**Background**

Small fabrication shops weld frames, flanges and vessels that are too heavy to turn by hand. Each re-rigging costs crane time, and seams end up welded out of position. We need a floor-standing tilting rotary welding positioner to sell from our catalogue, about 120 a year.

**Goals**

- Carry 2,500 kg with the table level and 2,000 kg upright, the load's centre up to 305 mm from both the table's face and its axis.
- Rated torque: 12 kN m tilting, 6 kN m turning.
- Table 1,092 mm across. Tilt from level to 135° within 75 s.
- Turn endlessly, adjustable from 0.12 rpm or slower to 1 rpm or faster.
- Carry 400 A of welding current at 60% duty, without passing it through bearings.
- Let the welder control the work by hand or foot.

**Constraints**

- Table face at most 1,200 mm above the floor when level.
- Floor space 2.0 by 1.5 m, including the bare table's swing but not leads or foot control.
- Mass at most 1,800 kg.
- Supply 220 V, three phases, 60 Hz; motors 2.6 kW in total.
- Both axes hold their load when power fails. Emergency stops at the electrical cabinet and on the hand control.
- Indoor use among spatter and grinding dust.
- Customers' clamps use T-bolts for 20 mm slots, in three-jaw and four-jaw layouts. Their chucks take six M12 screws on a 150 mm circle. Floor anchors are M16.
- List price near US$15,000, so the machine must cost under US$8,500 to make.
- We have a general metalworking shop: machining, gear cutting, sheet and plate work, welding, heat treatment and coating. Regular suppliers offer castings, forgings, mouldings, extrusions, bearings, drives, hydraulics and switchgear.

## Design

## What the load asks of each axis

I put the tilt axis 230 mm under the table face. The load's centre is then 305 + 230 = 535 mm from it along the table's axis and 305 mm to the side, or 616 mm in all. Tilting needs 2,000 × 9.81 × 0.616 = 12.1 kN m. Turning upright needs 2,000 × 9.81 × 0.305 = 6.0 kN m. The level load needs only 7.5 kN m.

At 60° of tilt that centre is 616 mm ahead of the axis, 166 mm beyond the front levelling screws. This overturns with 332 kg m. The machine's 1,550 kg, centred roughly 0.7 m behind those screws, resists with about 1,100 kg m. The projecting rails are therefore necessary.

## A cradle between two walls

| Choice | Taken | Rejected | Why |
|---|---|---|---|
| Support | Trunnion at each side | One overhung arm | 2,500 kg would bend a single support with about 22 kN m |
| Tilt effort | Geared drive | Counterweight | 12.1 kN m at 0.5 m needs 2.5 t; the limit is 1.8 t |
| Tilt actuator | Toothed sector | Hydraulic cylinder | Over 135° a 0.4 m crank loses 62% of its lever at the ends: 76 kN, against 27.5 kN at the teeth |
| Bearing pads | Sloped 45° | Level | At 135° the table's underside is 180 mm from the axis; a level pad's corner reaches 187 mm |
| Structure | Welded plate | Castings | Patterns for parts this size are hard to recover at 120 a year |

The axis is 816 mm above the floor. The bare table's rim swings at 593 mm radius, so it clears the floor by 223 mm and the cross members by 110 mm.

The walls are 25 mm plate on 100 × 60 × 8 mm tubes. A lip on each pad takes the load down the slope.

## Tilting 12 kN m

A 1.1 kW motor gives 6.1 N m at 1,720 rpm. A 750:1 double worm reducer and a 15-tooth pinion on a 110-tooth sector make 5,500:1. That gives 1.88°/s, or 72 s a stroke. At an estimated 39% efficiency the output is 13.1 kN m. The load and the table assembly's own weight ask up to 12.9; a 600:1 reducer would give only 12.5.

The sector's pitch radius is 440 mm, so the load puts 27.5 kN on the teeth, and own weight up to 1.8 kN more. At module 8 and 60 mm width, with a form factor of 0.3, pinion bending is 29,300 / (60 × 8 × 0.3) = 203 MPa. The sector is half a wheel with a 36 mm web.

The near bearing takes most of the tooth force plus its share of the weight, about 40 kN. Pillow blocks with 80 mm bores carry around 50 kN standing. The near trunnion spans 105 mm from bearing centre to cradle side, so its welds see 4.2 kN m.

The pinion runs between two pedestals. Jack screws slide them to set the mesh and take the thrust. The reducer is shimmed and clamped afterwards, so it doesn't fight the bearings.

Tipping draws fingers into the mesh from below, which the roof over the pinion doesn't cover. A steel bar on the far pedestal fills that wedge to about 7 mm from the tips of both gears. It slides with the pinion, so setting the mesh keeps the gap. A fingertip in the sector's open teeth, or in the pinion's from beneath, can still be caught at the bar's edges: hands must stay off both gears while the table tilts. A warning isn't enough, so fixed covers must close off these teeth before release.

## Turning slowly without play

A slewing ring is bearing and gear wheel in one, only 70 mm high. Height matters, because every 10 mm between axis and face adds about 0.2 kN m of tilting torque.

A 25-tooth pinion drives its 94 teeth, module 6, through a 600:1 reducer: 2,256:1 overall. An inverter running from 8 to 96 Hz gives 0.10 to 1.22 rpm. The 1.5 kW motor's 8.3 N m becomes 6.7 kN m at 0.1 rpm, at an estimated 36% efficiency. From rest the estimate is 27%, so starting 6 kN m needs 9.9 N m, a short overload.

The tooth force is 6.0 / 0.282 = 21.3 kN, about 40 mm above the shaft's roller bearing. An eccentric bush carries that bearing; turning it sets the backlash.

Reducer output is up to 1.76 kN m for tilt, own weight included, and 1.60 kN m for rotation. Both axes can share one reducer size, which helps the cost. The supplier must confirm that rating.

Each motor has a 15 N m spring brake. Even without friction the loads ask only 2.3 and 2.7 N m of them.

## Table and welding current

Six slots serve both jaw layouts, because the three-jaw and four-jaw patterns share one. Channels underneath hold the T-bolt heads. Two 16 mm dowels at 198 mm radius take the turning torque: 15 kN each, 75 MPa in shear.

Two 250 A brushes press on the hub inside the ring; one would fall short of 400 A. An insulated copper bar and a 120 mm² lead take the current to a fixed terminal.

## Materials and processes

| Pieces | Material | Process and what it asks |
|---|---|---|
| Walls, shelf, braces, brackets | S235 | Laser; flat outlines, tapped holes |
| Rails | S355 tube | Sawn and milled |
| Cradle plates | S355 | Laser, welded; top machined after welding |
| Trunnions | C45 | Turned, preheated for welding |
| Sector | C45 | Flame cut, milled; teeth induction hardened |
| Pinions, shafts | 42CrMo4 | Turned, keyed, ground; teeth hobbed or milled, then hardened |
| Table, hub, lower pinion guard | S235 | Flame cut, machined |
| Eccentric bush | C45 | Turned in offset jaws |
| Cabinet, door, pendant | DC01 | Laser, folded, powder coated |
| Current bars; brush holders | Copper; brass | Laser; turned |

Bearings, slewing ring, reducers, motors, switchgear and foot switch are bought.

## Leads that follow the tilt

The table needs no cable, so it can turn endlessly. Two motor cables, the welding return and an earth strap reach the cradle in slack loops from an arm on the far wall. Grease reaches the slewing ring by a hose from a nipple on the cradle's front.

## Building and servicing it

1. Weld and paint the frame, stencil the limit below its front eyes, then fit the tilt shaft, pedestals, lower pinion guard and reducer.
2. Weld the cradle, machine its top, and fit sector, ring, rotation drive, brushes and guard.
3. Crane the cradle on to the sloped pads, set the mesh, then shim and clamp the reducer.
4. Fit hub, table, limit switches, cabinet, cables and cover.

The gear guard's halves draw out sideways under the table. The brush bar comes out through a hand hole in the cradle's floor.

## Check against the brief

| Target | Verdict |
|---|---|
| 2,500 / 2,000 kg | To be proved by load test |
| Tilt 12 kN m | 13.1 calculated, against up to 12.9 with own weight; own weight and efficiency to be tested |
| Turning 6 kN m | 6.7 running; start to be tested |
| Table 1,092 mm, 0 to 135° | Met with the table bare |
| Stroke 75 s | Met: 72 s |
| 0.12 to 1 rpm | Met: 0.10 to 1.22 |
| 400 A, bypassing bearings | Brushes rated 500 A; heating to be tested |
| Hand and foot control | Met: pendant and double pedal |
| Face height | Met: 1,046 mm of 1,200 |
| Floor space | Met: 1.80 × 1.31 m of 2.0 × 1.5, over key, pendant and lifting eyes |
| Mass | Met: 1,550 kg of 1,800 |
| Supply, 2.6 kW | Met: 1.1 + 1.5 kW |
| Holding, emergency stops | Brakes close when the main contactor drops, through power failure or the stops on cabinet door and pendant; to be tested |
| Spatter and dust | Rotation gears guarded, door gasketed, tilt teeth open and greased, with their mesh guarded above and below; to be tested. Missed at the cabinet's fan and outlet, which lack filters |
| Clamps, chucks, anchors | Met: 20 mm slots, M12 pattern, 18 mm foot holes |
| Cost | Not shown: parts and labour must be costed against US$8,500 before release; shared reducer size and plate construction serve it |

Trade-offs I accept:

- The table assembly's own weight can add up to 0.8 kN m to the tilt. The sector and the rotation motor, which hang below the axis, offset part of it. The 750:1 tilt reducer lifts all of it with 0.2 kN m to spare if the estimated 39% holds, but makes each stroke 14 s longer than 600:1 would; its supplier must confirm 1.76 kN m and the efficiency, both running and from rest.
- At 135° the table passes 6 mm from the far pad. Hands must stay away, and bolt heads must stay in their channels. The far wall's edge below the pad comes within 12 mm too, and the near pad's inner corner within 8 mm of the rim. A pressure-sensitive edge along all three must stop both axes before they pinch; far pad and far wall must be cut back to fit it, and the pad's lip recalculated.
- Upright work is limited to about 1,400 mm across, because anything wider passes within 2 mm of the front cross member. Work as wide as the table and taller than about 210 mm meets the rear cross member before 135°. Both cross members need such edges, shielded from spatter and stopping both axes. Their height lowers both limits; stopping distances are to be tested.
- The lifting eyes balance only the bare frame. The complete machine hangs from the rear pair and two hoist rings in the table. The front pair is stencilled "bare frame only" on the wall below each eye, because the complete machine would tip forward if slung from all four.
- The rotation worms don't lock while running, so that axis relies on its brake.

Three needs are missed and hold up release; the model that follows doesn't have them:

- Safety edges, with far pad and far wall cut back. Still to be worked out are how far the edges must give while each axis stops, the room for that, the strength of the pad's lip, and the relay through which they stop both axes.
- Fixed covers over the open teeth of the tilt gears.
- Dust filters at the cabinet's fan and outlet, with the cooling worked out for the smaller air flow.

design.py (build123d, millimetres) builds the pieces and their assembly, and ends with product, the parts list, where each made piece names the folder of its shop programs. Its other words: bodies: what moves as one, the first standing still; joins: how the copies of a body hold; joints: a tree, each at 0 in the pose drawn; stops: copies that meet at the end of a range; couples: gears, screws, belts and cables; followers: pushed along until they touch; springs: their two ends; cables: drawn only; order: each copy with the way it comes from, and how far; show: about six seconds of the product at work; carries: the load of its use; yearly: how many are made in a year; spec: the ratings, loads, sizes and flows of such a product; drives: what moves each axis; tools: tool points with their payload; tolerances: datums, sizes and fits that matter, by piece. Part 1 of 5:

FILE: design.py
"""Two-axis tilting rotary welding positioner: 2500 kg, table 1092, tilt 0 to 135 degrees."""

from functools import cache
from math import acos, atan, atan2, cos, degrees, hypot, pi, radians, sin, sqrt, tan
from types import SimpleNamespace

from build123d import *


# Axes. The front, toward which the table tips, is +x; the pendant side is -y.
AXIS_Z = 816
TABLE_Y = 68
TABLE_Z = 1046
TILT_RANGE = 135
TABLE_TURN = 245

# Base
FOOT_L, FOOT_W, FOOT_T = 85, 115, 20
FOOT_HOLE_X, FOOT_HOLE_Y, ANCHOR_D = 20, 88, 18
RAIL_W, RAIL_H, RAIL_WALL, RAIL_R = 60, 100, 8, 12
RAIL_Y, RAIL_END_X = 525, 506
NOSE_CUT, NOSE_R, CAP_T = 58, 5, 4
CROSS_W, CROSS_WALL, CROSS_R = 60, 5, 8
CROSS_XS, CROSS_Z = (198, -60), 84
REAR_X, REAR_T = -964, 12
FOOT_XS = (REAR_X + FOOT_L / 2, -227, 470)
RAIL_TOP = FOOT_T + RAIL_H
INSIDE_X = REAR_X + REAR_T
RAIL_L = RAIL_END_X - INSIDE_X
CROSS_L = 2 * RAIL_Y - RAIL_W

# Side walls
WALL_Y, WALL_T, WALL_TOP = 540, 25, 868
INSIDE_Y = WALL_Y - WALL_T
KNEE_X, NOSE_S = -148, 168
WINDOW_L, WINDOW_H, WINDOW_R = 130, 65, 12
WINDOW_XS, WINDOW_Z = (-589, -346), 453
EYE_T, EYE_R, EYE_HOLE, EYE_OUT, EYE_DROP = 16, 48, 50, 47, 92
EYE_XS, EYE_Z = (-313, -717), 808  # they balance the bare frame; the whole machine hangs from the rear pair and two hoist rings in the table's slots

# Bearing pads: s runs down the slope and t square to it, both from the tilt axis
SLOPE = 45
BLOCK_HEIGHT, BLOCK_BOLTS, BLOCK_L, BLOCK_W, BLOCK_BASE = 88.9, 232, 292, 78, 30  # UCP216
INSERT_BORE, INSERT_D, INSERT_IN, INSERT_OUT = 80, 100, 33.3, 49.3  # UC216
PAD_T, PAD_W, PAD_TOP_S, PAD_END_S, LIP_H = 30, 90, -172, 174, 30
PAD_SIDE_Y = RAIL_Y + PAD_W / 2
PAD_HOLE_T = -BLOCK_HEIGHT - PAD_T / 2
PAD_HOLE_SS = (-45, 0, 45)

# Tread cover
COVER_T, COVER_REAR_X, COVER_R = 4, -1166, 20
COVER_FAR_X, COVER_TONGUE_X, COVER_NEAR_X = -555, -325, -500
NOTCH_X, NOTCH_YS, SECTOR_SLOT_Y = -690, (-115, 95), -390
COVER_SCREW_Y = WALL_Y - WALL_T / 2
COVER_SCREW_XS = {-1: (-930, -525), 1: (-930, -580)}
COVER_RIB_XS, COVER_RIB_L, COVER_RIB_H, COVER_RIB_T = (-715, -925), 1020, 50, 6
SPINE_XS, SPINE_YS, SPINE_H, SPINE_T, SPINE_TIP, SPINE_TAPER, NOTCH_PLAY = (-945, -340), (-310, -195), 40, 8, 15, 150, 0.4
TREAD_L, TREAD_W, TREAD_H, TREAD_PITCH, TREAD_MARGIN = 24, 5, 1.2, 40, 22

# Cradle
TOP_Z, TOP_T = 893, 20
CRADLE_YS, CRADLE_FRONT_X = (-420, 460), 322
CRADLE_REAR_XS, CRADLE_CORNER_Y = (-243, -470), 110
SIDE_T, SIDE_DROP, SIDE_HEEL_X, SIDE_REAR_H = 20, 230, -130, 83
FRONT_LEAN, FRONT_T, FRONT_SETBACK = 25, 12, 6
RIB_X, RIB_T, FLOOR_T = -122, 12, 12
HAND_HOLE_L, HAND_HOLE_W = 420, 150
ENTRY_X, MOTOR_ENTRY_YS, LEAD_ENTRY_Y, STRAP_Y = -80, (225, 270), 330, 385
RIB_ENTRY_YS, RIB_ENTRY_Z = (10, 55), 650
TOP_WINDOW_L, TOP_WINDOW_W, TOP_WINDOW_Y = 170, 56, -268
HOIST_YS = (-375, 410)
CENTRE_HOLE = 80
UNDER_Z = TOP_Z - TOP_T
BOTTOM_Z = AXIS_Z - SIDE_DROP
BOX_YS = (CRADLE_YS[0] + SIDE_T, CRADLE_YS[1] - SIDE_T)
BOX_L = BOX_YS[1] - BOX_YS[0]
FRONT_TOP_X = CRADLE_FRONT_X - FRONT_SETBACK
FRONT_TOE_X = FRONT_TOP_X - (UNDER_Z - BOTTOM_Z) * tan(radians(FRONT_LEAN))
FRONT_H = 310
FLOOR_W = FRONT_TOP_X - FRONT_H * sin(radians(FRONT_LEAN)) - FRONT_T / cos(radians(FRONT_LEAN)) - RIB_X
BOSS_D, SHOULDER_D, SPIGOT_D, STUB_D = 130, 96, 80, 40
FAR_SEAT_D = 80.4
SPIGOT_PROUD, RELIEF_D, RELIEF_DEEP = 12, 152, 10  # room for the trunnions' fillet welds, of leg 8 on both faces
NEAR_BOSS_L, FAR_BOSS_L = 42, 16
NEAR_END_Y, FAR_END_Y, STUB_L = -586, 578, 26
STOP_W, STOP_DEEP, STOP_L, STOP_OVER = 40, 150, 75, 1

# Tilt gearing
TILT_M, SECTOR_TEETH, TILT_TEETH, TILT_SHIFT = 8, 110, 15, 0.3
BACKLASH, GAP_R = 0.3, 4.4
RIM_W, RIM_R, WEB_T, WEB_FILLET, SECTOR_EDGE = 60, 395, 36, 2, 16
WEB_HOLE_D, WEB_HOLE_AT = 70, (172, 208)
SECTOR_SCREWS = ((50, -190), (105, -165), (100, -60), (175, -60), (175, 30), (95, 70), (175, 120))
SECTOR_DOWELS, DOWEL_D = ((135, -15), (135, 95)), 16
DOWEL_TIGHT, DOWEL_SLIP = DOWEL_D - 0.02, DOWEL_D + 0.03  # P7 and E8
TILT_CENTRES = TILT_M * (SECTOR_TEETH + TILT_TEETH) / 2
MESH_Y = CRADLE_YS[0] - WEB_T / 2

# Worm reducers of sizes 150 and 075: z is the output axis, x runs along the worm to the input
MAIN = SimpleNamespace(centres=150, half=170, foot=170, back=230, width=185, lug=82, face=96, face_d=250, hub=70, wheel=125, worm=24.5, journal=45, inlet=210, inlet_d=140,
                       feet=(240, 145), sole=18, bolt=18, pcd=215)
FIRST = SimpleNamespace(centres=75, half=86, foot=86, back=119, width=112, lug=34, face=57, face_d=140, hub=45, wheel=55, worm=19.5, journal=35, inlet=112.5, inlet_d=200,
                        feet=(120, 90), sole=10, bolt=11, pcd=115)
OUTPUT_BORE, OUTPUT_L, OUTPUT_SPIGOT, OUTPUT_PCD, OUTPUT_FEET = 50, 200, 180, MAIN.pcd, MAIN.feet
MOTOR_FLANGE, MOTOR_PCD, MOTOR_SPIGOT, MOTOR_SHAFT, MOTOR_D, MOTOR_L, BRAKE_L = 200, 165, 130, 24, 176, 285, 50  # IEC 90 B5
BLOWER_L = 30
TILT_STAGES, TURN_STAGES = (15, 50), (20, 30)
MOTOR_RPM, MAINS_HZ, TURN_TOP_HZ = 1720, 60, 96

# Tilt drive
SHELF_Z, SHELF_T, SHELF_W, SHELF_END_Y = 418, 20, 296, -168
SHIM_W, SHIM_T = 48, 2
CLAMP_L, CLAMP_W, CLAMP_T = 50, 35, 20
MESH_TRAVEL, PEDESTAL_SLOT, CASE_SLOT = 4, 14.5, 18.5  # the whole drive slides so far each way
NIP_XS, NIP_Z, NIP_REACH, NIP_FLANGE, NIP_SHEET, NIP_SCREWS, NIP_SCREW_UP = (-565, -445), 733, 135, 40, 3, 80, 25
JACK_L, JACK_T, JACK_SCREW_L = 150, 20, 45
BRACE_T, BRACE_X, BRACE_H, BRACE_L, BRACE_TIP = 12, 55, 260, 330, 30
PEDESTAL_H = MAIN.back + SHIM_T
PINION_Z = SHELF_Z + PEDESTAL_H
PINION_X = -sqrt(TILT_CENTRES**2 - (AXIS_Z - PINION_Z) ** 2)
TILT_FACE, TILT_HUB_L, TILT_HUB_D, PINION_BORE, TILT_END_PLAY = 64, 76, 62, 55, 0.4
BEARING_D, BEARING_W, BEARING_LIP = 90, 20, 80  # 6210
BEARING_SEAT = BEARING_D - 0.02  # M7
PEDESTAL_T, PEDESTAL_R, PEDESTAL_L, PEDESTAL_FOOT, PEDESTAL_BOLTS, PEDESTAL_FILLET = 25, 72, 240, 32, 204, 12
TOOLING_D, PEDESTAL_TOOLING = 9, ((-45, -90), (45, -90), (0, -170))
LOWER_GUARD = ((27, -73), (36, -100), (56, -100), (91, -80), (68, -40), (53, -62))  # about the pinion's axis
LOWER_GUARD_L, LOWER_THREAD, LOWER_HOLE = 75, 18, (60, -72)
LOWER_SCREWS = (PEDESTAL_TOOLING[1], LOWER_HOLE)
SPACER_L, SPACER_D = 14, 60
END_PLATE_D, END_PLATE_T, END_GAP = 64, 8, 2
PEDESTAL_YS = tuple(MESH_Y + way * (TILT_HUB_L + PEDESTAL_T) / 2 for way in (-1, 1))
TILT_CASE_Y = MESH_Y + TILT_HUB_L / 2 + BEARING_W + SPACER_L + OUTPUT_L / 2
KEY_50, KEY_55 = (14, 9, 5.5, 3.8), (16, 10, 6, 4.3)  # DIN 6885: width, height, depth in shaft and in hub
WHEEL_KEY_L, PINION_KEY_L, KEYWAY_R = 180, 63, 0.5

# Rotation gearing and slewing ring 011.25.450
TURN_M, RING_TEETH, TURN_TEETH, TURN_BACKLASH = 6, 94, 25, 0.1
RING_D, RING_BORE, RING_H, RING_STEP, RING_FACE = 543, 357, 70, 10, 50
RING_SPLIT, RING_OUTER_PCD, RING_INNER_PCD, RING_BOLTS, RING_HOLE, RING_SINK = 450, 507, 393, 20, 18, 2
TURN_ANGLE, TURN_FACE = 147, 54
TURN_HUBS = ((68, 3), (90, 15))  # under and over the teeth: diameter and length
TURN_HUB_L = TURN_FACE + TURN_HUBS[0][1] + TURN_HUBS[1][1]
SHAFT_HEAD_D, SHAFT_HEAD_T = 66, 6
SUPPORT_D, SUPPORT_W = 100, 21  # NUP 211
SUPPORT_SEAT = SUPPORT_D - 0.02  # M7
BUSH_SEAT, BUSH_PLAY, BUSH_THROW, BUSH_LIFT = 188, 0.12, 0.5, 0.5
BUSH_BOSS_D, BUSH_LIP_D, BUSH_LIP_T = 130, 88, 2
BUSH_PIN_D, BUSH_PIN_PCD, BUSH_PIN_DEEP, BUSH_PINS = 6, 172, 8, 6
TURN_CENTRES = TURN_M * (RING_TEETH + TURN_TEETH) / 2
TURN_X, TURN_Y = TURN_CENTRES * cos(radians(TURN_ANGLE)), TABLE_Y + TURN_CENTRES * sin(radians(TURN_ANGLE))
TURN_CASE_Z = UNDER_Z - MAIN.face
RING_Z = TOP_Z - RING_SINK
CASE_SCREWS, CASE_SINK, CASE_PILOT_D, CASE_RECESS = 6, 8, OUTPUT_SPIGOT + 0.04, 4
GREASE_THREAD, GREASE_THREAD_L, GREASE_HOSE_D, UNION_L, PORT_SINK = 10, 5.5, 6, 18, 0.5  # M10x1
HOSE_HOLE_D, HOSE_HOLE_X, NIPPLE_UP = 12, 135, 200

# Guard
GUARD_R, GUARD_NOSE_R, GUARD_H, GUARD_T = 300, 125, 92, 3
GUARD_SEAM, LID_GAP = 0.3, 1.5
GUARD_TANGENT = degrees(acos((GUARD_R - GUARD_NOSE_R) / TURN_CENTRES))
GUARD_ENDS = (degrees(GUARD_SEAM / GUARD_NOSE_R), 180 - degrees(GUARD_SEAM / GUARD_R))
TAB_W, TAB_T = 30, 4
TAB_ANGLES, NOSE_TAB_ANGLE, FLANK_TAB = (-68, 40), 139, 70

# Table and hub
TABLE_D, TABLE_T, TABLE_BORE, TABLE_CHAMFER = 1092, 50, 49.2, 2
SLOT_W, SLOT_RS, SLOT_ANGLES = 20, (165, 490), (0, 90, 120, 180, 240, 270)
SLOT_HEAD_W, SLOT_HEAD_H = 34, 14  # room under the slots for the heads of T-bolts, DIN 650 size 20
GROOVE_RS, GROOVE_DEEP = range(150, 501, 50), 1
TABLE_PCD, TABLE_SCREWS, TABLE_SINK = 210, 8, 14
CHUCK_PCD, CHUCK_HOLES, CHUCK_DEEP = 150, 6, 24
HUB_SPIGOT_H, HUB_BORE, HUB_SINK = 5, 50, 18
HUB_GROOVE_W, HUB_GROOVE_DEEP = 31, 14
TABLE_SEAT_D, TABLE_SEAT = 546, 1
HUB_DOWELS, HUB_DOWEL_DEEP, DOWEL_SLOT_L = ((140, 140), (-140, -140)), 21, 20
HUB_Z = RING_Z + RING_H
HUB_T = TABLE_Z - TABLE_T + TABLE_SEAT - HUB_Z

# Welding return
BAR_X, BAR_L, BAR_W, BAR_T = 62, 300, 40, 6
BRUSH_Y, INSULATOR_Y, INSULATOR_H = 128, 40, 20
HOLDER_D, HOLDER_GAP, HOLDER_FLOOR, HOLDER_STUD_L, BRAID_SLOT_W, BRAID_SLOT_L = 44, 5, 5, 20, 12, 48
BRUSH_D, BRUSH_H, BRUSH_POCKET, BRAID_UP, BRAID_LUG_T = 36, 52, 6, 14, 2.5  # a brush may wear by 20
BRUSH_WAY_W, BRUSH_WAY_L = 56, 94
SPRING_D, SPRING_WIRE, SPRING_COILS, SPRING_FREE = 26, 1.8, 7, 92
BAR_Z = UNDER_Z - INSULATOR_H
HOLDER_H = HUB_Z - HUB_SPIGOT_H - HOLDER_GAP - BAR_Z
BRUSH_Z = HUB_Z - HUB_SPIGOT_H - BRUSH_H
SPRING_Z = BAR_Z + HOLDER_FLOOR
SPRING_L = BRUSH_Z + BRUSH_POCKET - SPRING_Z
TERMINAL_X, TERMINAL_Z, TERMINAL_L = -215, 250, 180
TERMINAL_SCREW_VS, TERMINAL_LUG_V, TERMINAL_STUD_V = (-75, 75), -30, 25
LEAD_GLAND_D, WALL_BOND = 32, (-300, 330)

# Cable arm
ARM_X, ARM_Z, ARM_L, ARM_W, ARM_T = -580, 580, 320, 50, 10
SADDLE_W, SADDLE_T, SADDLE_EAR = 15, 1.5, 10
CORD_D, LEAD_D, STRAP_D = 10, 21, 7

# Dial, cams and limit switches
DIAL_R, DIAL_TOP, DIAL_T, TICK_STEP, TICK_LS = 62, 20, 2, 5, (5, 9)
POINTER_W, POINTER_T, POINTER_TIP, POINTER_HEEL, POINTER_KNEE, POINTER_RISE, POINTER_TAPER = 12, 1.5, 2, 8, 13, 19, 15
CAM_R, CAM_LOBE, CAM_T, CAM_CAP_L = 45, 85, 10, 24
CAM_DWELL, CAM_SLOPE, CAM_RAMP_L, CAM_FOOT = 3, 25, 13, 32
CAM_SLOT_R, CAM_SLOT_L, CAM_SLOT_W = 62, 26, 16
SWITCH_ANGLES = (-135, -80)
SWITCH_L, SWITCH_W, SWITCH_T, SWITCH_R, SWITCH_HOLES, ROLLER_D = 50, 44, 25, 115, 32, 14
PLUNGER_D, PLUNGER_TRIP, PLUNGER_LIFT, PLUNGER_STROKE = 10, 2, 3, 5
CLIP_XS, CLIP_Z, CLIP_PITCH = (-200, -600), 395, 22
BRACKET_T, BRACKET_HOLE = 6, 8
BRACKET_OUTLINE = ((-62, -92), (62, -86), (104, -40), (156, -74), (126, -122), (60, -122), (26, -170), (-26, -170), (-62, -120))

# Cabinet: u runs toward the pendant side, v up, w out from the rear wall
CABINET_W, CABINET_H, CABINET_D, CABINET_Z = 575, 620, 176, 508
SHEET_T, BEND_R, LIP_W, CORNER_GAP, RELIEF = 1.5, 1.5, 18, 0.3, 1
DOOR_D, DOOR_GAP = 20, 4
OPENING_W, OPENING_H = CABINET_W - 2 * LIP_W, CABINET_H - 2 * LIP_W
GASKET_T, GASKET_W, GASKET_OVER, GASKET_RS, GASKET_SQUEEZE = 6, 14, 6, (6, 4), 2
COLLAR_H = DOOR_GAP + DOOR_D - GASKET_T + GASKET_SQUEEZE
DOOR_X = REAR_X - CABINET_D - DOOR_GAP - DOOR_D
CABINET_SCREWS = [(u, v) for u in (-255, 255) for v in (-278, 278)]
GLAND_US, GLAND_V, GLAND_CLEAR = (-215, -175, -135, -95, -55, 110), -268, 21
PANEL_HOLE = 22.5
VENT_W, VENT_HOLE, VENT_SCREWS, VENT_AT, FAN_V, OUTLET_V = 130, 112, 105, 78, -186, 153
SOCKET_V, SOCKET_WS, INLET_W, SIDE_BUTTON = -217, (88, 38), 133, (-5, 76)
HINGE_VS, HINGE_H, HINGE_LEAF, HINGE_R, HINGE_SCREW_V, HINGE_SCREW_OUT = (-248, 248), 44, 20, 5, 13, 12
DOOR_SWING = 120
LAMP_US, LAMP_V = (-175, -50, 75), 106
DOOR_STOP, DOOR_BUTTON, ISOLATOR, LOCK = (-175, -42), (-50, -42), (72, -44), (238, -6)
NAMEPLATE_W, NAMEPLATE_H, NAMEPLATE_T, NAMEPLATE_V = 135, 97, 0.5, 227
DOOR_STUD, CABINET_STUD, CABINET_BOND = (-40, 227), (20, -268), (60, -268)
BACKPLATE_W, BACKPLATE_H, BACKPLATE_T, BACKPLATE_V, STANDOFF_L = 460, 500, 2, 20, 12
STANDOFFS = [(u, BACKPLATE_V + v) for u in (-215, 215) for v in (-235, 235)]
DIN_U, DIN_VS, DIN_L, DIN_SCREWS = -60, (185, 20, -150), 290, 264
INVERTER, INVERTER_SCREWS = (160, 145), (80, 166)
FILTER, FILTER_SCREWS = (160, -90), (0, 140)
RESISTOR, RESISTOR_SCREWS, RESISTOR_L, RESISTOR_W, RESISTOR_T = (-200, 60), 250, 230, 60, 30

# Pendant
PENDANT_W, PENDANT_H, PENDANT_D, PANEL_T = 150, 220, 83, 2
PENDANT_X, PENDANT_Z, PENDANT_STAND = -831, 669, 7
PANEL_SCREWS = [(u, v) for u in (-65, 65) for v in (-98, 98)]
BUTTON_US, BUTTON_VS, KNOB, PENDANT_STOP, KNOB_HOLE = (-42, 0, 42), (33, -17), (14, 80), (-38, -72), 10.5
HANDLE_PITCH, HANDLE_AT, BUMPERS = 116, 40, ((-50, -90), (50, -90))
PENDANT_GLAND = (0, 42)
HANGER_W, HANGER_LAP, HANGER_RISE, HANGER_R, HANGER_HOLE, HANGER_T = 80, 30, 24, 13, 13, 2
HOOK_L, HOOK_H, HOOK_T, HOOK_SCREWS, HOOK_RISE = 68, 30, 4, 48, 7
PEG_D, PEG_NECK, PEG_HEAD, PEG_HEAD_L, PEG_SINK = 7, 6, 11, 1, 10
PEG_TIP, PEG_CONE_L = 4, 7
PEG_Z = PENDANT_Z + PENDANT_H / 2 + HANGER_RISE + (HANGER_HOLE - PEG_D) / 2

# Foot switch on the floor
PEDAL_AT, PEDAL_TURN = (-1538, -836, 0), -54

PITCH = {4: 0.7, 5: 0.8, 6: 1, 8: 1.25, 10: 1.5, 12: 1.75, 16: 2, 20: 2.5}
TAP_DRILL = {4: 3.3, 5: 4.2, 6: 5, 8: 6.8, 10: 8.5, 12: 10.2, 16: 14, 20: 17.5}
CLEAR = {4: 4.5, 5: 5.5, 6: 6.6, 8: 9, 10: 11, 12: 13.5, 16: 17.5, 20: 22}
COUNTERBORE = {12: 20, 16: 26}
COUNTERSINK = {4: 8.96, 5: 11.2}
LEAD_IN = 1
X, Y, Z = Vector(1, 0, 0), Vector(0, 1, 0), Vector(0, 0, 1)
CUT = Mode.SUBTRACT
UP = (Align.CENTER, Align.CENTER, Align.MIN)


def polar(r, angle, centre=(0, 0)):
    return centre[0] + r * cos(radians(angle)), centre[1] + r * sin(radians(angle))


def circle_of(pcd, count, first=0, centre=(0, 0)):
    return [polar(pcd / 2, first + 360 * k / count, centre) for k in range(count)]


def square_of(u, v):
    return sorted({(a * u / 2, b * v / 2) for a in (-1, 1) for b in (-1, 1)})


def on_slope(s, t):
    """x and z of a point of the pad's frame."""
    return polar(t, 90 - SLOPE, polar(s, -SLOPE, (0, AXIS_Z)))


def at(origin, z=Z, x=None):
    return Location(Plane(origin, x_dir=x, z_dir=z))


def block(xs, ys, zs, mode=Mode.ADD):
    with Locations(tuple(sum(span) / 2 for span in (xs, ys, zs))):
        Box(*(abs(b - a) for a, b in (xs, ys, zs)), mode=mode)


def rods(d, starts, way, length, mode=Mode.ADD):
    with Locations(*(at(start, way) for start in starts)):
        Cylinder(d / 2, length, align=UP, mode=mode)


def disc(d, z0, z1, mode=Mode.ADD, points=((0, 0),)):
    rods(d, [(*p, min(z0, z1)) for p in points], Z, abs(z1 - z0), mode)


def holes(d, points, z0, z1):
    disc(d, z0, z1, CUT, points)


def blind_threads(d, starts, way, depth):
    """The thread, and the core hole three pitches further."""
    rods(d, starts, way, depth, CUT)
    rods(TAP_DRILL[d], starts, way, depth + 3 * PITCH[d], CUT)


def outline(points, radius=0, plane=Plane.XY):
    with BuildSketch(plane) as shape:
        with BuildLine():
            Polyline(*points, close=True)
        make_face()
        if radius:
            fillet(shape.vertices(), radius)
    return shape.sketch


def rounded(u, v, radius, points=((0, 0),), plane=Plane.XY):
    with BuildSketch(plane) as shape:
        with Locations(*points):
            RectangleRounded(u, v, radius)
    return shape.sketch


def turned(profile, mode=Mode.ADD):
    """Revolves a list of (radius, z) about z."""
    revolve(outline(profile, plane=Plane.XZ), Axis.Z, mode=mode)


def tip_radius(module, teeth, shift=0):
    return module * (teeth / 2 + 1 + shift)


def gear(module, teeth, shift=0):
    """Involute teeth of 20 degrees with a hobbed root; a gap lies on +x."""
    pitch_r, flank, hob_r = module * teeth / 2, radians(20), 0.2 * module
    root = (1.25 - shift) * module

    def width(depth):
        return pi * module / 4 + TURN_BACKLASH / 2 - (depth + shift * module) * tan(flank)

    def rolled(u, depth, normal):
        across = depth / tan(normal)
        return Vector(pitch_r - depth, across).rotate(Axis.Z, degrees((u - across) / pitch_r))

    land = width(root) - hob_r * tan(pi / 4 - flank / 2)
    foot = [rolled(land + hob_r * cos(a), root - hob_r + hob_r * sin(a), a) for a in map(radians, (90, 65, 45, 33, 25, 20))]
    start, end, tip = root - hob_r * (1 - sin(flank)), -(1 + shift) * module, tip_radius(module, teeth, shift)
    while rolled(width(end), end, flank).length > tip + 1e-6:
        end += (rolled(width(end), end, flank).length - tip) / 2
    face = [rolled(width(d), d, flank) for d in (start + (end - start) * k / 5 for k in range(6))]
    step = 360 / teeth
    side = [Edge.make_spline(foot), Edge.make_spline(face)]
    tooth = [Edge.make_line((foot[0].X, -foot[0].Y), foot[0]), *side, Edge.make_three_point_arc(face[-1], polar(tip, step / 2), Vector(face[-1].X, -face[-1].Y).rotate(Axis.Z, step)),
             *(edge.mirror(Plane.XZ).rotate(Axis.Z, step) for edge in reversed(side))]
    return Face(Wire([edge.rotate(Axis.Z, k * step) for k in range(teeth) for edge in tooth]))


def tooth_gap(module, teeth, shift, inset=0):
    """The centre of the full round root of a gap on +x, and points up its flank at +y, moved into the gap by the inset."""
    flank = radians(20)
    base = module * teeth / 2 * cos(flank)
    half = (pi / 2 - 2 * shift * tan(flank) + BACKLASH / module) / teeth - tan(flank) + flank
    roll = 1
    for _ in range(40):
        roll -= (roll - atan(roll) + half - GAP_R / base) * (1 + roll**2) / roll**2
    first, last = roll - GAP_R / base, sqrt((tip_radius(module, teeth, shift) / base) ** 2 - 1)
    rolls = [first + (last - first) * k / 6 + inset / base for k in range(7)]
    return (base * hypot(1, roll), 0), [polar(base * hypot(1, t), degrees(half - inset / base + t - atan(t))) for t in rolls]


def milled_gear(module, teeth, shift):
    """Involute teeth of 20 degrees, too coarse for the hob; a gap lies on +x, with a root that an end mill reaches"""
    (centre, _), face = tooth_gap(module, teeth, shift)
    step, flank = 360 / teeth, Edge.make_spline([Vector(p) for p in face])
    tooth = [Edge.make_three_point_arc((face[0][0], -face[0][1]), (centre - GAP_R, 0), face[0]), flank,
             Edge.make_three_point_arc(face[-1], polar(tip_radius(module, teeth, shift), step / 2), Vector(face[-1][0], -face[-1][1]).rotate(Axis.Z, step)), flank.mirror(Plane.XZ).rotate(Axis.Z, step)]
    return Face(Wire([edge.rotate(Axis.Z, k * step) for k in range(teeth) for edge in tooth]))


def in_mesh(line, gap, teeth, pinion_teeth):
    """The angle of a pinion's gap, from the line of centres and the angle of one of the wheel's gaps."""
    return (line + 180 + (line - gap) * teeth / pinion_teeth + 180 / pinion_teeth) % (360 / pinion_teeth)


# ---------------------------------------------------------------- frame


@cache
def make_foot():
    with BuildPart() as foot:
        block((-FOOT_L / 2, FOOT_L / 2), (0, FOOT_W), (0, FOOT_T))
        fillet(foot.edges().filter_by(Axis.Z), 3)
        holes(16, [(-FOOT_HOLE_X, FOOT_HOLE_Y)], 0, FOOT_T)
        holes(ANCHOR_D, [(FOOT_HOLE_X, FOOT_HOLE_Y)], 0, FOOT_T)
    return foot.part


def box_tube(w, h, wall, radius, length):
    extrude(rounded(w, h, radius, plane=Plane.YZ), length)
    extrude(rounded(w - 2 * wall, h - 2 * wall, radius - wall, plane=Plane.YZ), length, mode=CUT)


@cache
def make_rail():
    with BuildPart() as rail:
        box_tube(RAIL_W, RAIL_H, RAIL_WALL, RAIL_R, RAIL_L)
        with BuildSketch(Plane.XZ) as side:
            Polygon((0, -RAIL_H), (RAIL_L, -RAIL_H), (RAIL_L, RAIL_H / 2 - NOSE_CUT), (RAIL_L - NOSE_CUT - RAIL_H / 2, RAIL_H), (0, RAIL_H), align=None)
            fillet(side.vertices().group_by(Axis.X)[-1].sort_by(Axis.Y)[-1], NOSE_R)
        extrude(amount=RAIL_W, both=True, mode=Mode.INTERSECT)
    return rail.part


CAP_LEGS = (NOSE_CUT * sqrt(2) - CAP_T, RAIL_H - NOSE_CUT)


@cache
def make_rail_cap():
    """Closes the rail's nose; the sloping leg lies on z = 0 and the other bends down."""
    slope, drop = CAP_LEGS
    toe = polar(drop, -45)
    with BuildPart() as cap:
        with BuildSketch(Plane.XZ) as side:
            Polygon((-slope, 0), (0, 0), toe, polar(CAP_T, 45, toe), (CAP_T * tan(radians(22.5)), CAP_T), (-slope, CAP_T), align=None)
            fillet(side.vertices().sort_by_distance((0, 0, 0))[0], NOSE_R)
            fillet(side.vertices().group_by(Axis.Y)[-1].sort_by(Axis.X)[-1], NOSE_R + CAP_T)
        extrude(amount=RAIL_W / 2 - CAP_T / 2, both=True)
    return cap.part


@cache
def make_cross_member():
    with BuildPart() as member:
        box_tube(CROSS_W, CROSS_W, CROSS_WALL, CROSS_R, CROSS_L)
    return member.part


def wall_outline():
    under = -BLOCK_HEIGHT - PAD_T
    knee_z = AXIS_Z + KNEE_X - NOSE_S * sqrt(2)
    top_x = under * sqrt(2) - (WALL_TOP - AXIS_Z)
    return outline([(INSIDE_X, RAIL_TOP), (KNEE_X, RAIL_TOP), (KNEE_X, knee_z), on_slope(NOSE_S, under), (top_x, WALL_TOP), (INSIDE_X, WALL_TOP)])


def cover_threads(side):
    return [(x, WALL_TOP, WALL_T / 2) for x in COVER_SCREW_XS[side]]


HOOK_HOLES = [(PENDANT_X + u, PEG_Z + HOOK_RISE + 4) for u in (-HOOK_SCREWS / 2, HOOK_SCREWS / 2)]
TERMINAL_THREADS = [(TERMINAL_X, TERMINAL_Z + v) for v in TERMINAL_SCREW_VS]
NIP_X, NIP_W = sum(NIP_XS) / 2, NIP_XS[1] - NIP_XS[0]
NIP_THREADS = [(NIP_X + u, NIP_Z + NIP_SCREW_UP) for u, _ in square_of(NIP_SCREWS, 0)]
RESISTOR_HOLES = [(RESISTOR[0], RESISTOR[1] + v) for _, v in square_of(0, RESISTOR_SCREWS)]
CLIP_THREADS = [(x, CLIP_Z) for x in CLIP_XS]
SMALL_THREAD = 12  # depth of blind M5 and M6 threads


def make_near_wall():
    with BuildPart() as wall:
        extrude(wall_outline(), WALL_T)
        extrude(rounded(WINDOW_L, WINDOW_H, WINDOW_R, [(x, WINDOW_Z) for x in WINDOW_XS]), WALL_T, mode=CUT)
        blind_threads(5, cover_threads(-1), -Y, SMALL_THREAD)
        blind_threads(6, [(*p, WALL_T) for p in HOOK_HOLES], -Z, SMALL_THREAD)
        blind_threads(6, [(*p, 0) for p in NIP_THREADS], Z, SMALL_THREAD)
    return wall.part


def make_far_wall():
    with BuildPart() as wall:
        extrude(wall_outline(), WALL_T)
        blind_threads(5, cover_threads(1), -Y, SMALL_THREAD)
        blind_threads(5, [(*p, WALL_T) for p in CLIP_THREADS], -Z, SMALL_THREAD)
        blind_threads(6, [(*p, WALL_T) for p in (*TERMINAL_THREADS, WALL_BOND)], -Z, SMALL_THREAD)
    return wall.part


def make_rear_wall():
    """Its ears close the rails. The origin lies behind the middle of the cabinet."""
    ear, low, step, top = RAIL_Y + RAIL_W / 2, FOOT_T - CABINET_Z, RAIL_TOP - CABINET_Z, WALL_TOP - CABINET_Z
    half = [(ear, low), (ear, step), (WALL_Y, step), (WALL_Y, top)]
    with BuildPart() as wall:
        extrude(outline(half + [(-u, v) for u, v in reversed(half)]), REAR_T)
        holes(8, CABINET_SCREWS, 0, REAR_T)
        holes(6, [CABINET_BOND], 0, REAR_T)
        holes(5, RESISTOR_HOLES, 0, REAR_T)
        holes(20, [(u, GLAND_V) for u in GLAND_US], 0, REAR_T)
    return wall.part


@cache
def make_lifting_eye():
    reach = hypot(EYE_OUT, EYE_DROP)
    low = polar(EYE_R, degrees(atan2(-EYE_DROP, -EYE_OUT) + acos(EYE_R / reach)), (EYE_OUT, 0))
    with BuildPart() as eye:
        with BuildSketch():
            with BuildLine():
                Polyline((EYE_OUT, EYE_R), (0, EYE_R), (0, -EYE_DROP), low)
                ThreePointArc(low, (EYE_OUT + EYE_R, 0), (EYE_OUT, EYE_R))
            make_face()
            with Locations((EYE_OUT, 0)):
                Circle(EYE_HOLE / 2, mode=CUT)
        extrude(amount=EYE_T)
    return eye.part


def bearing_pad(side_holes):
    """x is s, z is t from the seat. The lip takes the load down the slope; the holes in its side take the pointer or the switch bracket."""
    with BuildPart() as pad:
        block((PAD_TOP_S, PAD_END_S), (-PAD_W / 2, PAD_W / 2), (-PAD_T, 0))
        block((BLOCK_L / 2, PAD_END_S), (-PAD_W / 2, PAD_W / 2), (0, LIP_H))
        holes(20, square_of(BLOCK_BOLTS, 0), -PAD_T, 0)
        for d, s, way in side_holes:
            blind_threads(d, [(s, way * PAD_W / 2, -PAD_T / 2)], Y * -way, SMALL_THREAD)
    return pad.part


NEAR_PAD_HOLES = [(5, PAD_HOLE_SS[1], -1)]
FAR_PAD_HOLES = [(6, s, 1) for s in PAD_HOLE_SS[::2]]


def make_near_pad():
    return bearing_pad(NEAR_PAD_HOLES)


def make_far_pad():
    return bearing_pad(FAR_PAD_HOLES)


PEDESTAL_HOLES = [(x, y) for y in PEDESTAL_YS for x in (-PEDESTAL_BOLTS / 2, PEDESTAL_BOLTS / 2)]
CASE_FEET = [(x, TILT_CASE_Y + y) for x, y in square_of(*OUTPUT_FEET)]


def make_shelf():
    """Pedestals and reducer slide in its slots, which take up what the welded frame strays."""
    with BuildPart() as shelf:
        block((-SHELF_W / 2, SHELF_W / 2), (-INSIDE_Y, SHELF_END_Y), (0, SHELF_T))
        with BuildSketch():
            for width, points in ((PEDESTAL_SLOT, PEDESTAL_HOLES), (CASE_SLOT, CASE_FEET)):
                with Locations(*points):
                    SlotCenterToCenter(2 * MESH_TRAVEL, width)
        extrude(amount=SHELF_T, mode=CUT)
    return shelf.part


@cache
def make_shelf_brace():
    with BuildPart() as brace:
        extrude(outline([(0, -BRACE_H), (BRACE_TIP, -BRACE_H), (BRACE_L, -BRACE_TIP), (BRACE_L, 0), (12, 0), (0, -12)]), BRACE_T)
    return brace.part


JACK_HOLES = [(-JACK_T / 2, y - MESH_Y, PEDESTAL_FOOT / 2) for y in PEDESTAL_YS]


def make_jack_bar():
    """Its screws set the depth of the mesh, and take the teeth's thrust off the pedestals' screws."""
    with BuildPart() as bar:
        Box(JACK_T, JACK_L, PEDESTAL_FOOT, align=UP)
        rods(12, JACK_HOLES, X, JACK_T, CUT)
    return bar.part


@cache
def make_shim():
    """Under a foot of the tilt reducer; its thickness is chosen to line the reducer up with the pedestals."""
    edge = (SHELF_W - OUTPUT_FEET[0]) / 2
    with BuildPart() as shim:
        with BuildSketch():
            with Locations((edge - SHIM_W / 2, 0)):
                Rectangle(SHIM_W, MAIN.width)
            with Locations(*((-SHIM_W / 2, y) for _, y in square_of(0, OUTPUT_FEET[1]))):
                SlotCenterToCenter(SHIM_W, CLEAR[16], mode=CUT)
        extrude(amount=SHIM_T)
    return shim.part


@cache
def make_foot_clamp_plate():
    """It lies in the pocket of a reducer's foot, where it can't turn; one key under the shelf tightens the screw."""
    with BuildPart() as plate:
        Box(CLAMP_L, CLAMP_W, CLAMP_T, align=UP)
        holes(16, [(0, 0)], 0, CLAMP_T)
    return plate.part


@cache
def make_stop_block():
    with BuildPart() as stop:
        Box(STOP_W, STOP_DEEP, STOP_L, align=UP)
    return stop.part


def make_nip_guard():
    """A roof over the tilt pinion that ends 6 from the sector's tips; x runs in from the near wall."""
    t = NIP_SHEET
    with BuildPart() as guard:
        extrude(bent_strip([(0, NIP_FLANGE), (0, 0), (NIP_REACH, 0), (NIP_REACH, t), (t, t), (t, NIP_FLANGE)], [(4, 1)], t, t), NIP_W / 2, both=True)
        rods(CLEAR[6], [(0, v, NIP_SCREW_UP) for _, v in square_of(0, NIP_SCREWS)], X, t, CUT)
    return guard.part


SADDLES = [*((CORD_D, y) for y in MOTOR_ENTRY_YS), (LEAD_D, LEAD_ENTRY_Y), (STRAP_D, STRAP_Y)]
ARM_HOLES = [(0, y + d / 2 + SADDLE_EAR - INSIDE_Y) for d, y in SADDLES]


def make_cable_arm():
    """It stands in from the far wall; the loops to the cradle hang from it."""
    with BuildPart() as arm:
        block((-ARM_W / 2, ARM_W / 2), (-ARM_L, 0), (0, ARM_T))
        fillet(arm.edges().filter_by(Axis.Z).group_by(Axis.Y)[0], ARM_T)
        holes(6, ARM_HOLES, 0, ARM_T)
    return arm.part


COVER_OUTLINE = [(COVER_REAR_X, -WALL_Y), (COVER_NEAR_X, -WALL_Y), (COVER_NEAR_X, SECTOR_SLOT_Y), (COVER_TONGUE_X, SECTOR_SLOT_Y), (COVER_TONGUE_X, NOTCH_YS[0]),
                 (NOTCH_X, NOTCH_YS[0]), (NOTCH_X, NOTCH_YS[1]), (COVER_FAR_X, NOTCH_YS[1]), (COVER_FAR_X, WALL_Y), (COVER_REAR_X, WALL_Y)]
COVER_ROUND_CORNERS = [COVER_OUTLINE[k] for k in (0, 3, 4, 7, 9)]
COVER_SCREWS = [(x, side * COVER_SCREW_Y) for side, xs in COVER_SCREW_XS.items() for x in xs]


def treads():
    """Middle and angle of each raised bar: neighbours cross."""
    plate, rows = outline(COVER_OUTLINE).face(), int(WALL_Y // TREAD_PITCH)
    grid = [(COVER_REAR_X + (i + 0.65) * TREAD_PITCH, (j + 0.5) * TREAD_PITCH, 45 if (i + j) % 2 else -45) for i in range(21) for j in range(-rows, rows)]
    return [(x, y, a) for x, y, a in grid if plate.is_inside((x, y)) and plate.outer_wire().distance_to((x, y)) > TREAD_MARGIN]


def make_tread_cover():
    """The bars of rolled tread plate are embossed"""
    with BuildPart() as bar:
        with BuildSketch():
            Rectangle(TREAD_L + 2 * TREAD_H, TREAD_W + 2 * TREAD_H)
        extrude(amount=TREAD_H, taper=45)
    with BuildPart() as cover:
        with BuildSketch() as plan:
            add(outline(COVER_OUTLINE))
            fillet([plan.vertices().sort_by_distance(p)[0] for p in COVER_ROUND_CORNERS], COVER_R)
        extrude(amount=COVER_T)
        with Locations(*((*p, COVER_T) for p in COVER_SCREWS)):
            CounterSinkHole(CLEAR[5] / 2, COUNTERSINK[5] / 2, COVER_T, 90)
    return embossed(cover.part, bar.part, treads())


@cache
def make_cover_rib():
    """It runs from wall to wall; y = 0 lies against the cover, and the spines are halved into it."""
    with BuildPart() as rib:
        block((-COVER_RIB_L / 2, COVER_RIB_L / 2), (-COVER_RIB_H, 0), (0, COVER_RIB_T))
        with Locations(*((y, 0) for y in SPINE_YS)):
            Box(SPINE_T + NOTCH_PLAY, SPINE_H, COVER_RIB_T, align=UP, mode=CUT)
    return rib.part


@cache
def make_cover_spine():
    """It runs over both ribs and out under the cover's tongue."""
    rear, front = SPINE_XS
    with BuildPart() as spine:
        extrude(outline([(rear, -SPINE_H), (front - SPINE_TAPER, -SPINE_H), (front, -SPINE_TIP), (front, 0), (rear, 0)]), SPINE_T)
        with Locations(*((x, -SPINE_H) for x in COVER_RIB_XS)):
            Box(COVER_RIB_T + NOTCH_PLAY, SPINE_H, SPINE_T, align=UP, mode=CUT)
    return spine.part


def embossed(plate, form, places):
    """Raises the form in both faces of a flat plate, at each (x, y, angle)."""
    root, *raised = form.faces().sort_by(Axis.Z)
    under, *faces, over = plate.faces().sort_by(Axis.Z)
    for skin in (under, over):
        spots = [Location((x, y, skin.center().Z), angle) for x, y, angle in places]
        faces += [Face(skin.outer_wire(), [*skin.inner_wires(), *(root.outer_wire().moved(spot) for spot in spots)]), *(face.moved(spot) for spot in spots for face in raised)]
    return Solid(Shell(faces))


# ---------------------------------------------------------------- cradle

TOP_OUTLINE = [(CRADLE_FRONT_X, CRADLE_YS[0]), (CRADLE_FRONT_X, CRADLE_YS[1]), (CRADLE_REAR_XS[1], CRADLE_YS[1]), (CRADLE_REAR_XS[1], CRADLE_CORNER_Y),
               (CRADLE_REAR_XS[0], CRADLE_CORNER_Y + CRADLE_REAR_XS[1] - CRADLE_REAR_XS[0]), (CRADLE_REAR_XS[0], CRADLE_YS[0])]
RING_CENTRE, TURN_CENTRE = (0, TABLE_Y), (TURN_X, TURN_Y)
INNER_RING_HOLES = circle_of(RING_INNER_PCD, RING_BOLTS, 9, RING_CENTRE)
CASE_HOLES = circle_of(OUTPUT_PCD, 8, 22.5, TURN_CENTRE)[:CASE_SCREWS]  # none lies under the slewing ring
INSULATOR_HOLES = [(BAR_X, TABLE_Y + v) for v in (-INSULATOR_Y, INSULATOR_Y)]
FLANK_ANGLE = TURN_ANGLE + GUARD_TANGENT
GUARD_TABS = [*((polar(GUARD_R + TAB_W / 2, a, RING_CENTRE), a) for a in TAB_ANGLES), (polar(GUARD_NOSE_R + TAB_W / 2, NOSE_TAB_ANGLE, TURN_CENTRE), NOSE_TAB_ANGLE),
              (polar(FLANK_TAB, FLANK_ANGLE - 90, polar(GUARD_R + TAB_W / 2, FLANK_ANGLE, RING_CENTRE)), FLANK_ANGLE)]
GUARD_HOLES = [p for p, _ in GUARD_TABS]
REGISTER_DS = (RING_BORE - 5, RING_SPLIT - 1.8)
BUSH_ANGLE = TURN_ANGLE + 90
BUSH_CENTRE = polar(BUSH_THROW, BUSH_ANGLE, TURN_CENTRE)
BRUSH_WAYS = [(BAR_X, TABLE_Y + way * (BRUSH_Y + (BRUSH_WAY_W - BRUSH_WAY_L) / 2)) for way in (-1, 1)]
HOSE_HOLE = (HOSE_HOLE_X, TABLE_Y)
NIPPLE_HOLE = (BOX_YS[1] - TABLE_Y, NIPPLE_UP)


def top_plate_outline():
    with BuildSketch() as plan:
        add(outline(TOP_OUTLINE))
        add(rounded(TOP_WINDOW_L, TOP_WINDOW_W, 12, [(0, TOP_WINDOW_Y)]), mode=CUT)
        with Locations(RING_CENTRE):
            Circle(CENTRE_HOLE / 2, mode=CUT)
        with Locations(*BRUSH_WAYS):
            SlotOverall(BRUSH_WAY_L, BRUSH_WAY_W, rotation=90, mode=CUT)
    return plan.sketch


def make_cradle_top():
    with BuildPart() as top:
        extrude(top_plate_outline(), TOP_T)
        with BuildSketch(Plane.XY.offset(TOP_T)):  # register of the slewing ring
            with Locations(RING_CENTRE):
                Circle(REGISTER_DS[1] / 2)
                Circle(REGISTER_DS[0] / 2, mode=CUT)
        extrude(amount=-RING_SINK, mode=CUT)
        holes(16, INNER_RING_HOLES, 0, TOP_T)
        holes(BUSH_SEAT, [BUSH_CENTRE], 0, TOP_T)
        holes(HOSE_HOLE_D, [HOSE_HOLE], 0, TOP_T)
        holes(CLEAR[12], CASE_HOLES, 0, TOP_T)
        holes(COUNTERBORE[12], CASE_HOLES, TOP_T - CASE_SINK, TOP_T)
        holes(20, [(0, y) for y in HOIST_YS], 0, TOP_T)
        holes(6, GUARD_HOLES + INSULATOR_HOLES, 0, TOP_T)
    return top.part


def side_points(rear_x):
    """A side of the cradle, about the tilt axis."""
    top = UNDER_Z - AXIS_Z
    return [(FRONT_TOE_X, -SIDE_DROP), (FRONT_TOP_X, top), (rear_x, top), (rear_x, top - SIDE_REAR_H), (SIDE_HEEL_X, -SIDE_DROP)]


def from_sector(points):
    """The sector's x points down."""
    return [(v, -u) for u, v in points]


def make_near_side():
    with BuildPart() as side:
        extrude(outline(side_points(CRADLE_REAR_XS[0])), SIDE_T)
        holes(SPIGOT_D, [(0, 0)], 0, SIDE_T)
        holes(16, from_sector(SECTOR_SCREWS), 0, SIDE_T)
        holes(DOWEL_TIGHT, from_sector(SECTOR_DOWELS), 0, SIDE_T)
    return side.part


def make_far_side():
    with BuildPart() as side:
        extrude(outline(side_points(CRADLE_REAR_XS[1])), SIDE_T)
        holes(FAR_SEAT_D, [(0, 0)], 0, SIDE_T)
    return side.part


def make_cradle_front():
    with BuildPart() as front:
        block((0, BOX_L), (0, FRONT_H), (0, FRONT_T))
        holes(GREASE_THREAD, [NIPPLE_HOLE], 0, FRONT_T)
    return front.part


def make_cradle_rib():
    with BuildPart() as rib:
        block(BOX_YS, (BOTTOM_Z + FLOOR_T, UNDER_Z), (0, RIB_T))
        holes(20, [(y, RIB_ENTRY_Z) for y in RIB_ENTRY_YS], 0, RIB_T)
    return rib.part


def make_cradle_floor():
    """The brush bar comes out through its hand hole."""
    with BuildPart() as floor:
        block((RIB_X, RIB_X + FLOOR_W), BOX_YS, (0, FLOOR_T))
        extrude(rounded(HAND_HOLE_W, HAND_HOLE_L, 50, [(RIB_X + FLOOR_W / 2, TABLE_Y)]), FLOOR_T, mode=CUT)
        for d, y in (*((20, y) for y in MOTOR_ENTRY_YS), (LEAD_GLAND_D + 0.5, LEAD_ENTRY_Y), (6, STRAP_Y)):
            holes(d, [(ENTRY_X, y)], 0, FLOOR_T)
    return floor.part


def trunnion_profile(boss, side_y, end_y, stub):
    """z = 0 bears on the cradle's side; the journal is h6 in the pillow block."""
    spigot, journal, c = SPIGOT_D / 2 - 0.025, INSERT_BORE / 2 - 0.01, LEAD_IN
    inner, shoulder, end = -SIDE_T - SPIGOT_PROUD, RAIL_Y - INSERT_IN - abs(side_y), abs(end_y - side_y)
    tip = [(STUB_D / 2, end), (STUB_D / 2, end + stub - c), (STUB_D / 2 - c, end + stub)] if stub else []
    return [(spigot - c, inner), (spigot, inner + c), (spigot, 0), (BOSS_D / 2 - 0.05, 0), (BOSS_D / 2 - 0.05, boss - c), (BOSS_D / 2 - c, boss), (SHOULDER_D / 2, boss),
            (SHOULDER_D / 2, shoulder), (journal, shoulder), (journal, end - c), (journal - c, end), *tip]


NEAR_TRUNNION = trunnion_profile(NEAR_BOSS_L, CRADLE_YS[0], NEAR_END_Y, 0)
FAR_TRUNNION = trunnion_profile(FAR_BOSS_L, CRADLE_YS[1], FAR_END_Y, STUB_L)
END_THREAD = 24


def solid_of(profile):
    turned([(0, profile[0][1]), *profile, (0, profile[-1][1])])

def make_near_trunnion():
    with BuildPart() as trunnion:
        solid_of(NEAR_TRUNNION)
        blind_threads(6, [(0, 0, NEAR_TRUNNION[-1][1])], -Z, SMALL_THREAD)
    return trunnion.part


def make_far_trunnion():
    with BuildPart() as trunnion:
        solid_of(FAR_TRUNNION)
        blind_threads(12, [(0, 0, FAR_TRUNNION[-1][1])], -Z, END_THREAD)
    return trunnion.part


WEB_HOLES = [(WEB_HOLE_AT[0], v) for v in (-WEB_HOLE_AT[1], WEB_HOLE_AT[1])]


def make_sector():
    """Half a wheel about z, which hangs toward +x; its seat lies on the trunnion's boss, and is relieved for the weld."""
    with BuildPart() as sector:
        with BuildSketch(Plane.XY.offset(-RIM_W / 2)):
            add(milled_gear(TILT_M, SECTOR_TEETH, -TILT_SHIFT))
            split(bisect_by=Plane.YZ.offset(SECTOR_EDGE))
            for d, points in ((BOSS_D, [(0, 0)]), (WEB_HOLE_D, WEB_HOLES), (CLEAR[16], SECTOR_SCREWS), (DOWEL_SLIP, SECTOR_DOWELS)):
                with Locations(*points):
                    Circle(d / 2, mode=CUT)
        extrude(amount=RIM_W)
        revolve(rounded(RIM_R, RIM_W, WEB_FILLET, [(RIM_R / 2, way * (WEB_T + RIM_W) / 2) for way in (-1, 1)], Plane.XZ), Axis.Z, mode=CUT)
        holes(RELIEF_D, [(0, 0)], -WEB_T / 2, RELIEF_DEEP - WEB_T / 2)
    return sector.part


def guard_side(inset):
    """Half of the line round the ring, about the origin, and the pinion, which lies on +x; gives its two ends."""
    big, small, nose = GUARD_R - inset, GUARD_NOSE_R - inset, (TURN_CENTRES, 0)
    ends = polar(small, GUARD_ENDS[0], nose), polar(big, GUARD_ENDS[1])
    RadiusArc(polar(small, GUARD_TANGENT, nose), ends[0], small)
    Line(polar(small, GUARD_TANGENT, nose), polar(big, GUARD_TANGENT))
    RadiusArc(ends[1], polar(big, GUARD_TANGENT), big)
    return ends


@cache
def make_guard():
    """One half of the rolled band; with its lid and two tabs it draws out sideways under the table."""
    with BuildPart() as guard:
        with BuildSketch():
            with BuildLine():
                for outer, inner in zip(guard_side(0), guard_side(GUARD_T)):
                    Line(outer, inner)
            make_face()
        extrude(amount=GUARD_H)
    return guard.part


@cache
def make_guard_lid():
    """Welded on the band and close round the hub, it keeps what falls through the table's slots off the teeth"""
    with BuildPart() as lid:
        with BuildSketch():
            with BuildLine():
                Line(*guard_side(GUARD_T / 2))
            make_face()
            Circle(RING_D / 2 + LID_GAP, mode=CUT)
        extrude(amount=GUARD_T)
    return lid.part


@cache
def make_guard_tab():
    with BuildPart() as tab:
        Box(TAB_W, TAB_W, TAB_T, align=UP)
        holes(CLEAR[6], [(0, 0)], 0, TAB_T)
    return tab.part


# ---------------------------------------------------------------- pinions and shafts


def keyed_bore(d, key, z0, z1, keys=1):
    c = LEAD_IN
    turned([(0, z0), (d / 2 + c, z0), (d / 2, z0 + c), (d / 2, z1 - c), (d / 2 + c, z1), (0, z1)], CUT)
    reach = d / 2 + key[3]
    extrude(rounded(keys * reach, key[0], KEYWAY_R, [(reach - keys * reach / 2, 0)], Plane.XY.offset(z0)), z1 - z0, mode=CUT)


def key_seat(side, d, key, length, middle):
    with BuildSketch(Plane.YZ.offset(side * (d / 2 - key[2]))) as seat:
        with Locations((0, middle)):
            SlotOverall(length, key[0], rotation=90)
    extrude(seat.sketch, key[1], X * side, mode=CUT)


def key_seats(pinion_z, wheel_z):
    """Two opposed keys for the pinion, and one for the worm wheel."""
    return [*((side, PINION_BORE, KEY_55, PINION_KEY_L, pinion_z) for side in (1, -1)), (1, OUTPUT_BORE, KEY_50, WHEEL_KEY_L, wheel_z)]


TILT_PINION_END = (TILT_HUB_L - TILT_END_PLAY) / 2


def make_tilt_pinion():
    with BuildPart() as pinion:
        extrude(Pos(0, 0, -TILT_FACE / 2) * milled_gear(TILT_M, TILT_TEETH, TILT_SHIFT), TILT_FACE)
        disc(TILT_HUB_D, -TILT_PINION_END, TILT_PINION_END)
        keyed_bore(PINION_BORE, KEY_55, -TILT_PINION_END, TILT_PINION_END, 2)
    return pinion.part


def make_rotation_pinion():
    (low_d, low), (high_d, high) = TURN_HUBS
    with BuildPart() as pinion:
        extrude(Pos(0, 0, low) * gear(TURN_M, TURN_TEETH), TURN_FACE)
        disc(low_d, 0, low)
        disc(high_d, TURN_HUB_L - high, TURN_HUB_L)
        keyed_bore(PINION_BORE, KEY_55, 0, TURN_HUB_L, 2)
    return pinion.part


JOURNAL_R, SUPPORT_R = (d / 2 + 0.005 for d in (OUTPUT_BORE, PINION_BORE))  # k5 under the bearings
SLIP_R = OUTPUT_BORE / 2 - 0.015  # a slip fit in the reducer
PINION_R = PINION_BORE / 2 + 0.04  # t6: the pinions are shrunk on and carry the peak torque without play; the keys back them up
TILT_SEAT, TILT_WHEEL_Z = TILT_HUB_L / 2, MESH_Y - TILT_CASE_Y
TILT_SHAFT_END = TILT_WHEEL_Z - OUTPUT_L / 2 + END_GAP
TILT_SHAFT = [(SLIP_R - LEAD_IN, TILT_SHAFT_END), (SLIP_R, TILT_SHAFT_END + LEAD_IN), (SLIP_R, -TILT_SEAT - BEARING_W - 1), (JOURNAL_R, -TILT_SEAT - BEARING_W), (JOURNAL_R, -TILT_SEAT),
              (PINION_R, -TILT_SEAT), (PINION_R, TILT_SEAT), (JOURNAL_R, TILT_SEAT), (JOURNAL_R, TILT_SEAT + BEARING_W + 1), (JOURNAL_R - LEAD_IN, TILT_SEAT + BEARING_W + 2)]
TURN_HEAD_Z = SUPPORT_W + TURN_HUB_L
TURN_SHAFT_TOP = TURN_HEAD_Z + SHAFT_HEAD_T
TURN_SHAFT = [(SLIP_R - LEAD_IN, END_GAP - OUTPUT_L), (SLIP_R, END_GAP - OUTPUT_L + LEAD_IN), (SLIP_R, LEAD_IN), (SUPPORT_R - LEAD_IN, LEAD_IN), (SUPPORT_R, 2 * LEAD_IN), (SUPPORT_R, SUPPORT_W),
              (PINION_R, SUPPORT_W + 1), (PINION_R, TURN_HEAD_Z), (SHAFT_HEAD_D / 2, TURN_HEAD_Z), (SHAFT_HEAD_D / 2, TURN_SHAFT_TOP)]
TURN_KEY_Z = (SUPPORT_W + TURN_HEAD_Z) / 2
TILT_KEY_SEATS, TURN_KEY_SEATS = key_seats(0, TILT_WHEEL_Z), key_seats(TURN_KEY_Z, -OUTPUT_L / 2)


def make_tilt_shaft():
    with BuildPart() as shaft:
        solid_of(TILT_SHAFT)
        for seat in TILT_KEY_SEATS:
            key_seat(*seat)
        blind_threads(12, [(0, 0, TILT_SHAFT_END)], Z, END_THREAD)
    return shaft.part


def make_rotation_shaft():
    """The end plate under the reducer draws its head down on the pinion and the bearing."""
    with BuildPart() as shaft:
        solid_of(TURN_SHAFT)
        for seat in TURN_KEY_SEATS:
            key_seat(*seat)
        blind_threads(12, [(0, 0, TURN_SHAFT[0][1])], Z, END_THREAD)
    return shaft.part


BUSH_R, BUSH_FLOOR, PILOT_LEAD = (BUSH_SEAT - BUSH_PLAY) / 2, CASE_RECESS + SUPPORT_W, 0.5
BUSH_TOP = BUSH_FLOOR + BUSH_LIP_T
BUSH_OUTSIDE = [(BUSH_R, BUSH_LIFT), (BUSH_R, TOP_T - LEAD_IN), (BUSH_R - LEAD_IN, TOP_T), (BUSH_BOSS_D / 2, TOP_T), (BUSH_BOSS_D / 2, BUSH_TOP)]
BUSH_INSIDE = [(CASE_PILOT_D / 2 + PILOT_LEAD, BUSH_LIFT), (CASE_PILOT_D / 2, BUSH_LIFT + PILOT_LEAD), (CASE_PILOT_D / 2, CASE_RECESS), (SUPPORT_SEAT / 2 + PILOT_LEAD, CASE_RECESS),
               (SUPPORT_SEAT / 2, CASE_RECESS + PILOT_LEAD), (SUPPORT_SEAT / 2, BUSH_FLOOR)]
BUSH_PIN_HOLES = circle_of(BUSH_PIN_PCD, BUSH_PINS)


def make_eccentric_bush():
    """It centres the reducer's spigot on the pinion's bearing. Its rim is off centre: a pin spanner turns it to set the backlash before the reducer is screwed tight."""
    with BuildPart() as rim:
        solid_of(BUSH_OUTSIDE)
        holes(BUSH_LIP_D, [(0, 0)], 0, BUSH_TOP)
    with BuildPart() as bush:
        with Locations((BUSH_THROW, 0)):
            add(rim.part)
        turned([(0, BUSH_LIFT), *BUSH_INSIDE, (0, BUSH_FLOOR)], CUT)
        holes(BUSH_PIN_D, BUSH_PIN_HOLES, TOP_T - BUSH_PIN_DEEP, TOP_T)
    return bush.part


SPACER_BORE = OUTPUT_BORE + 0.2
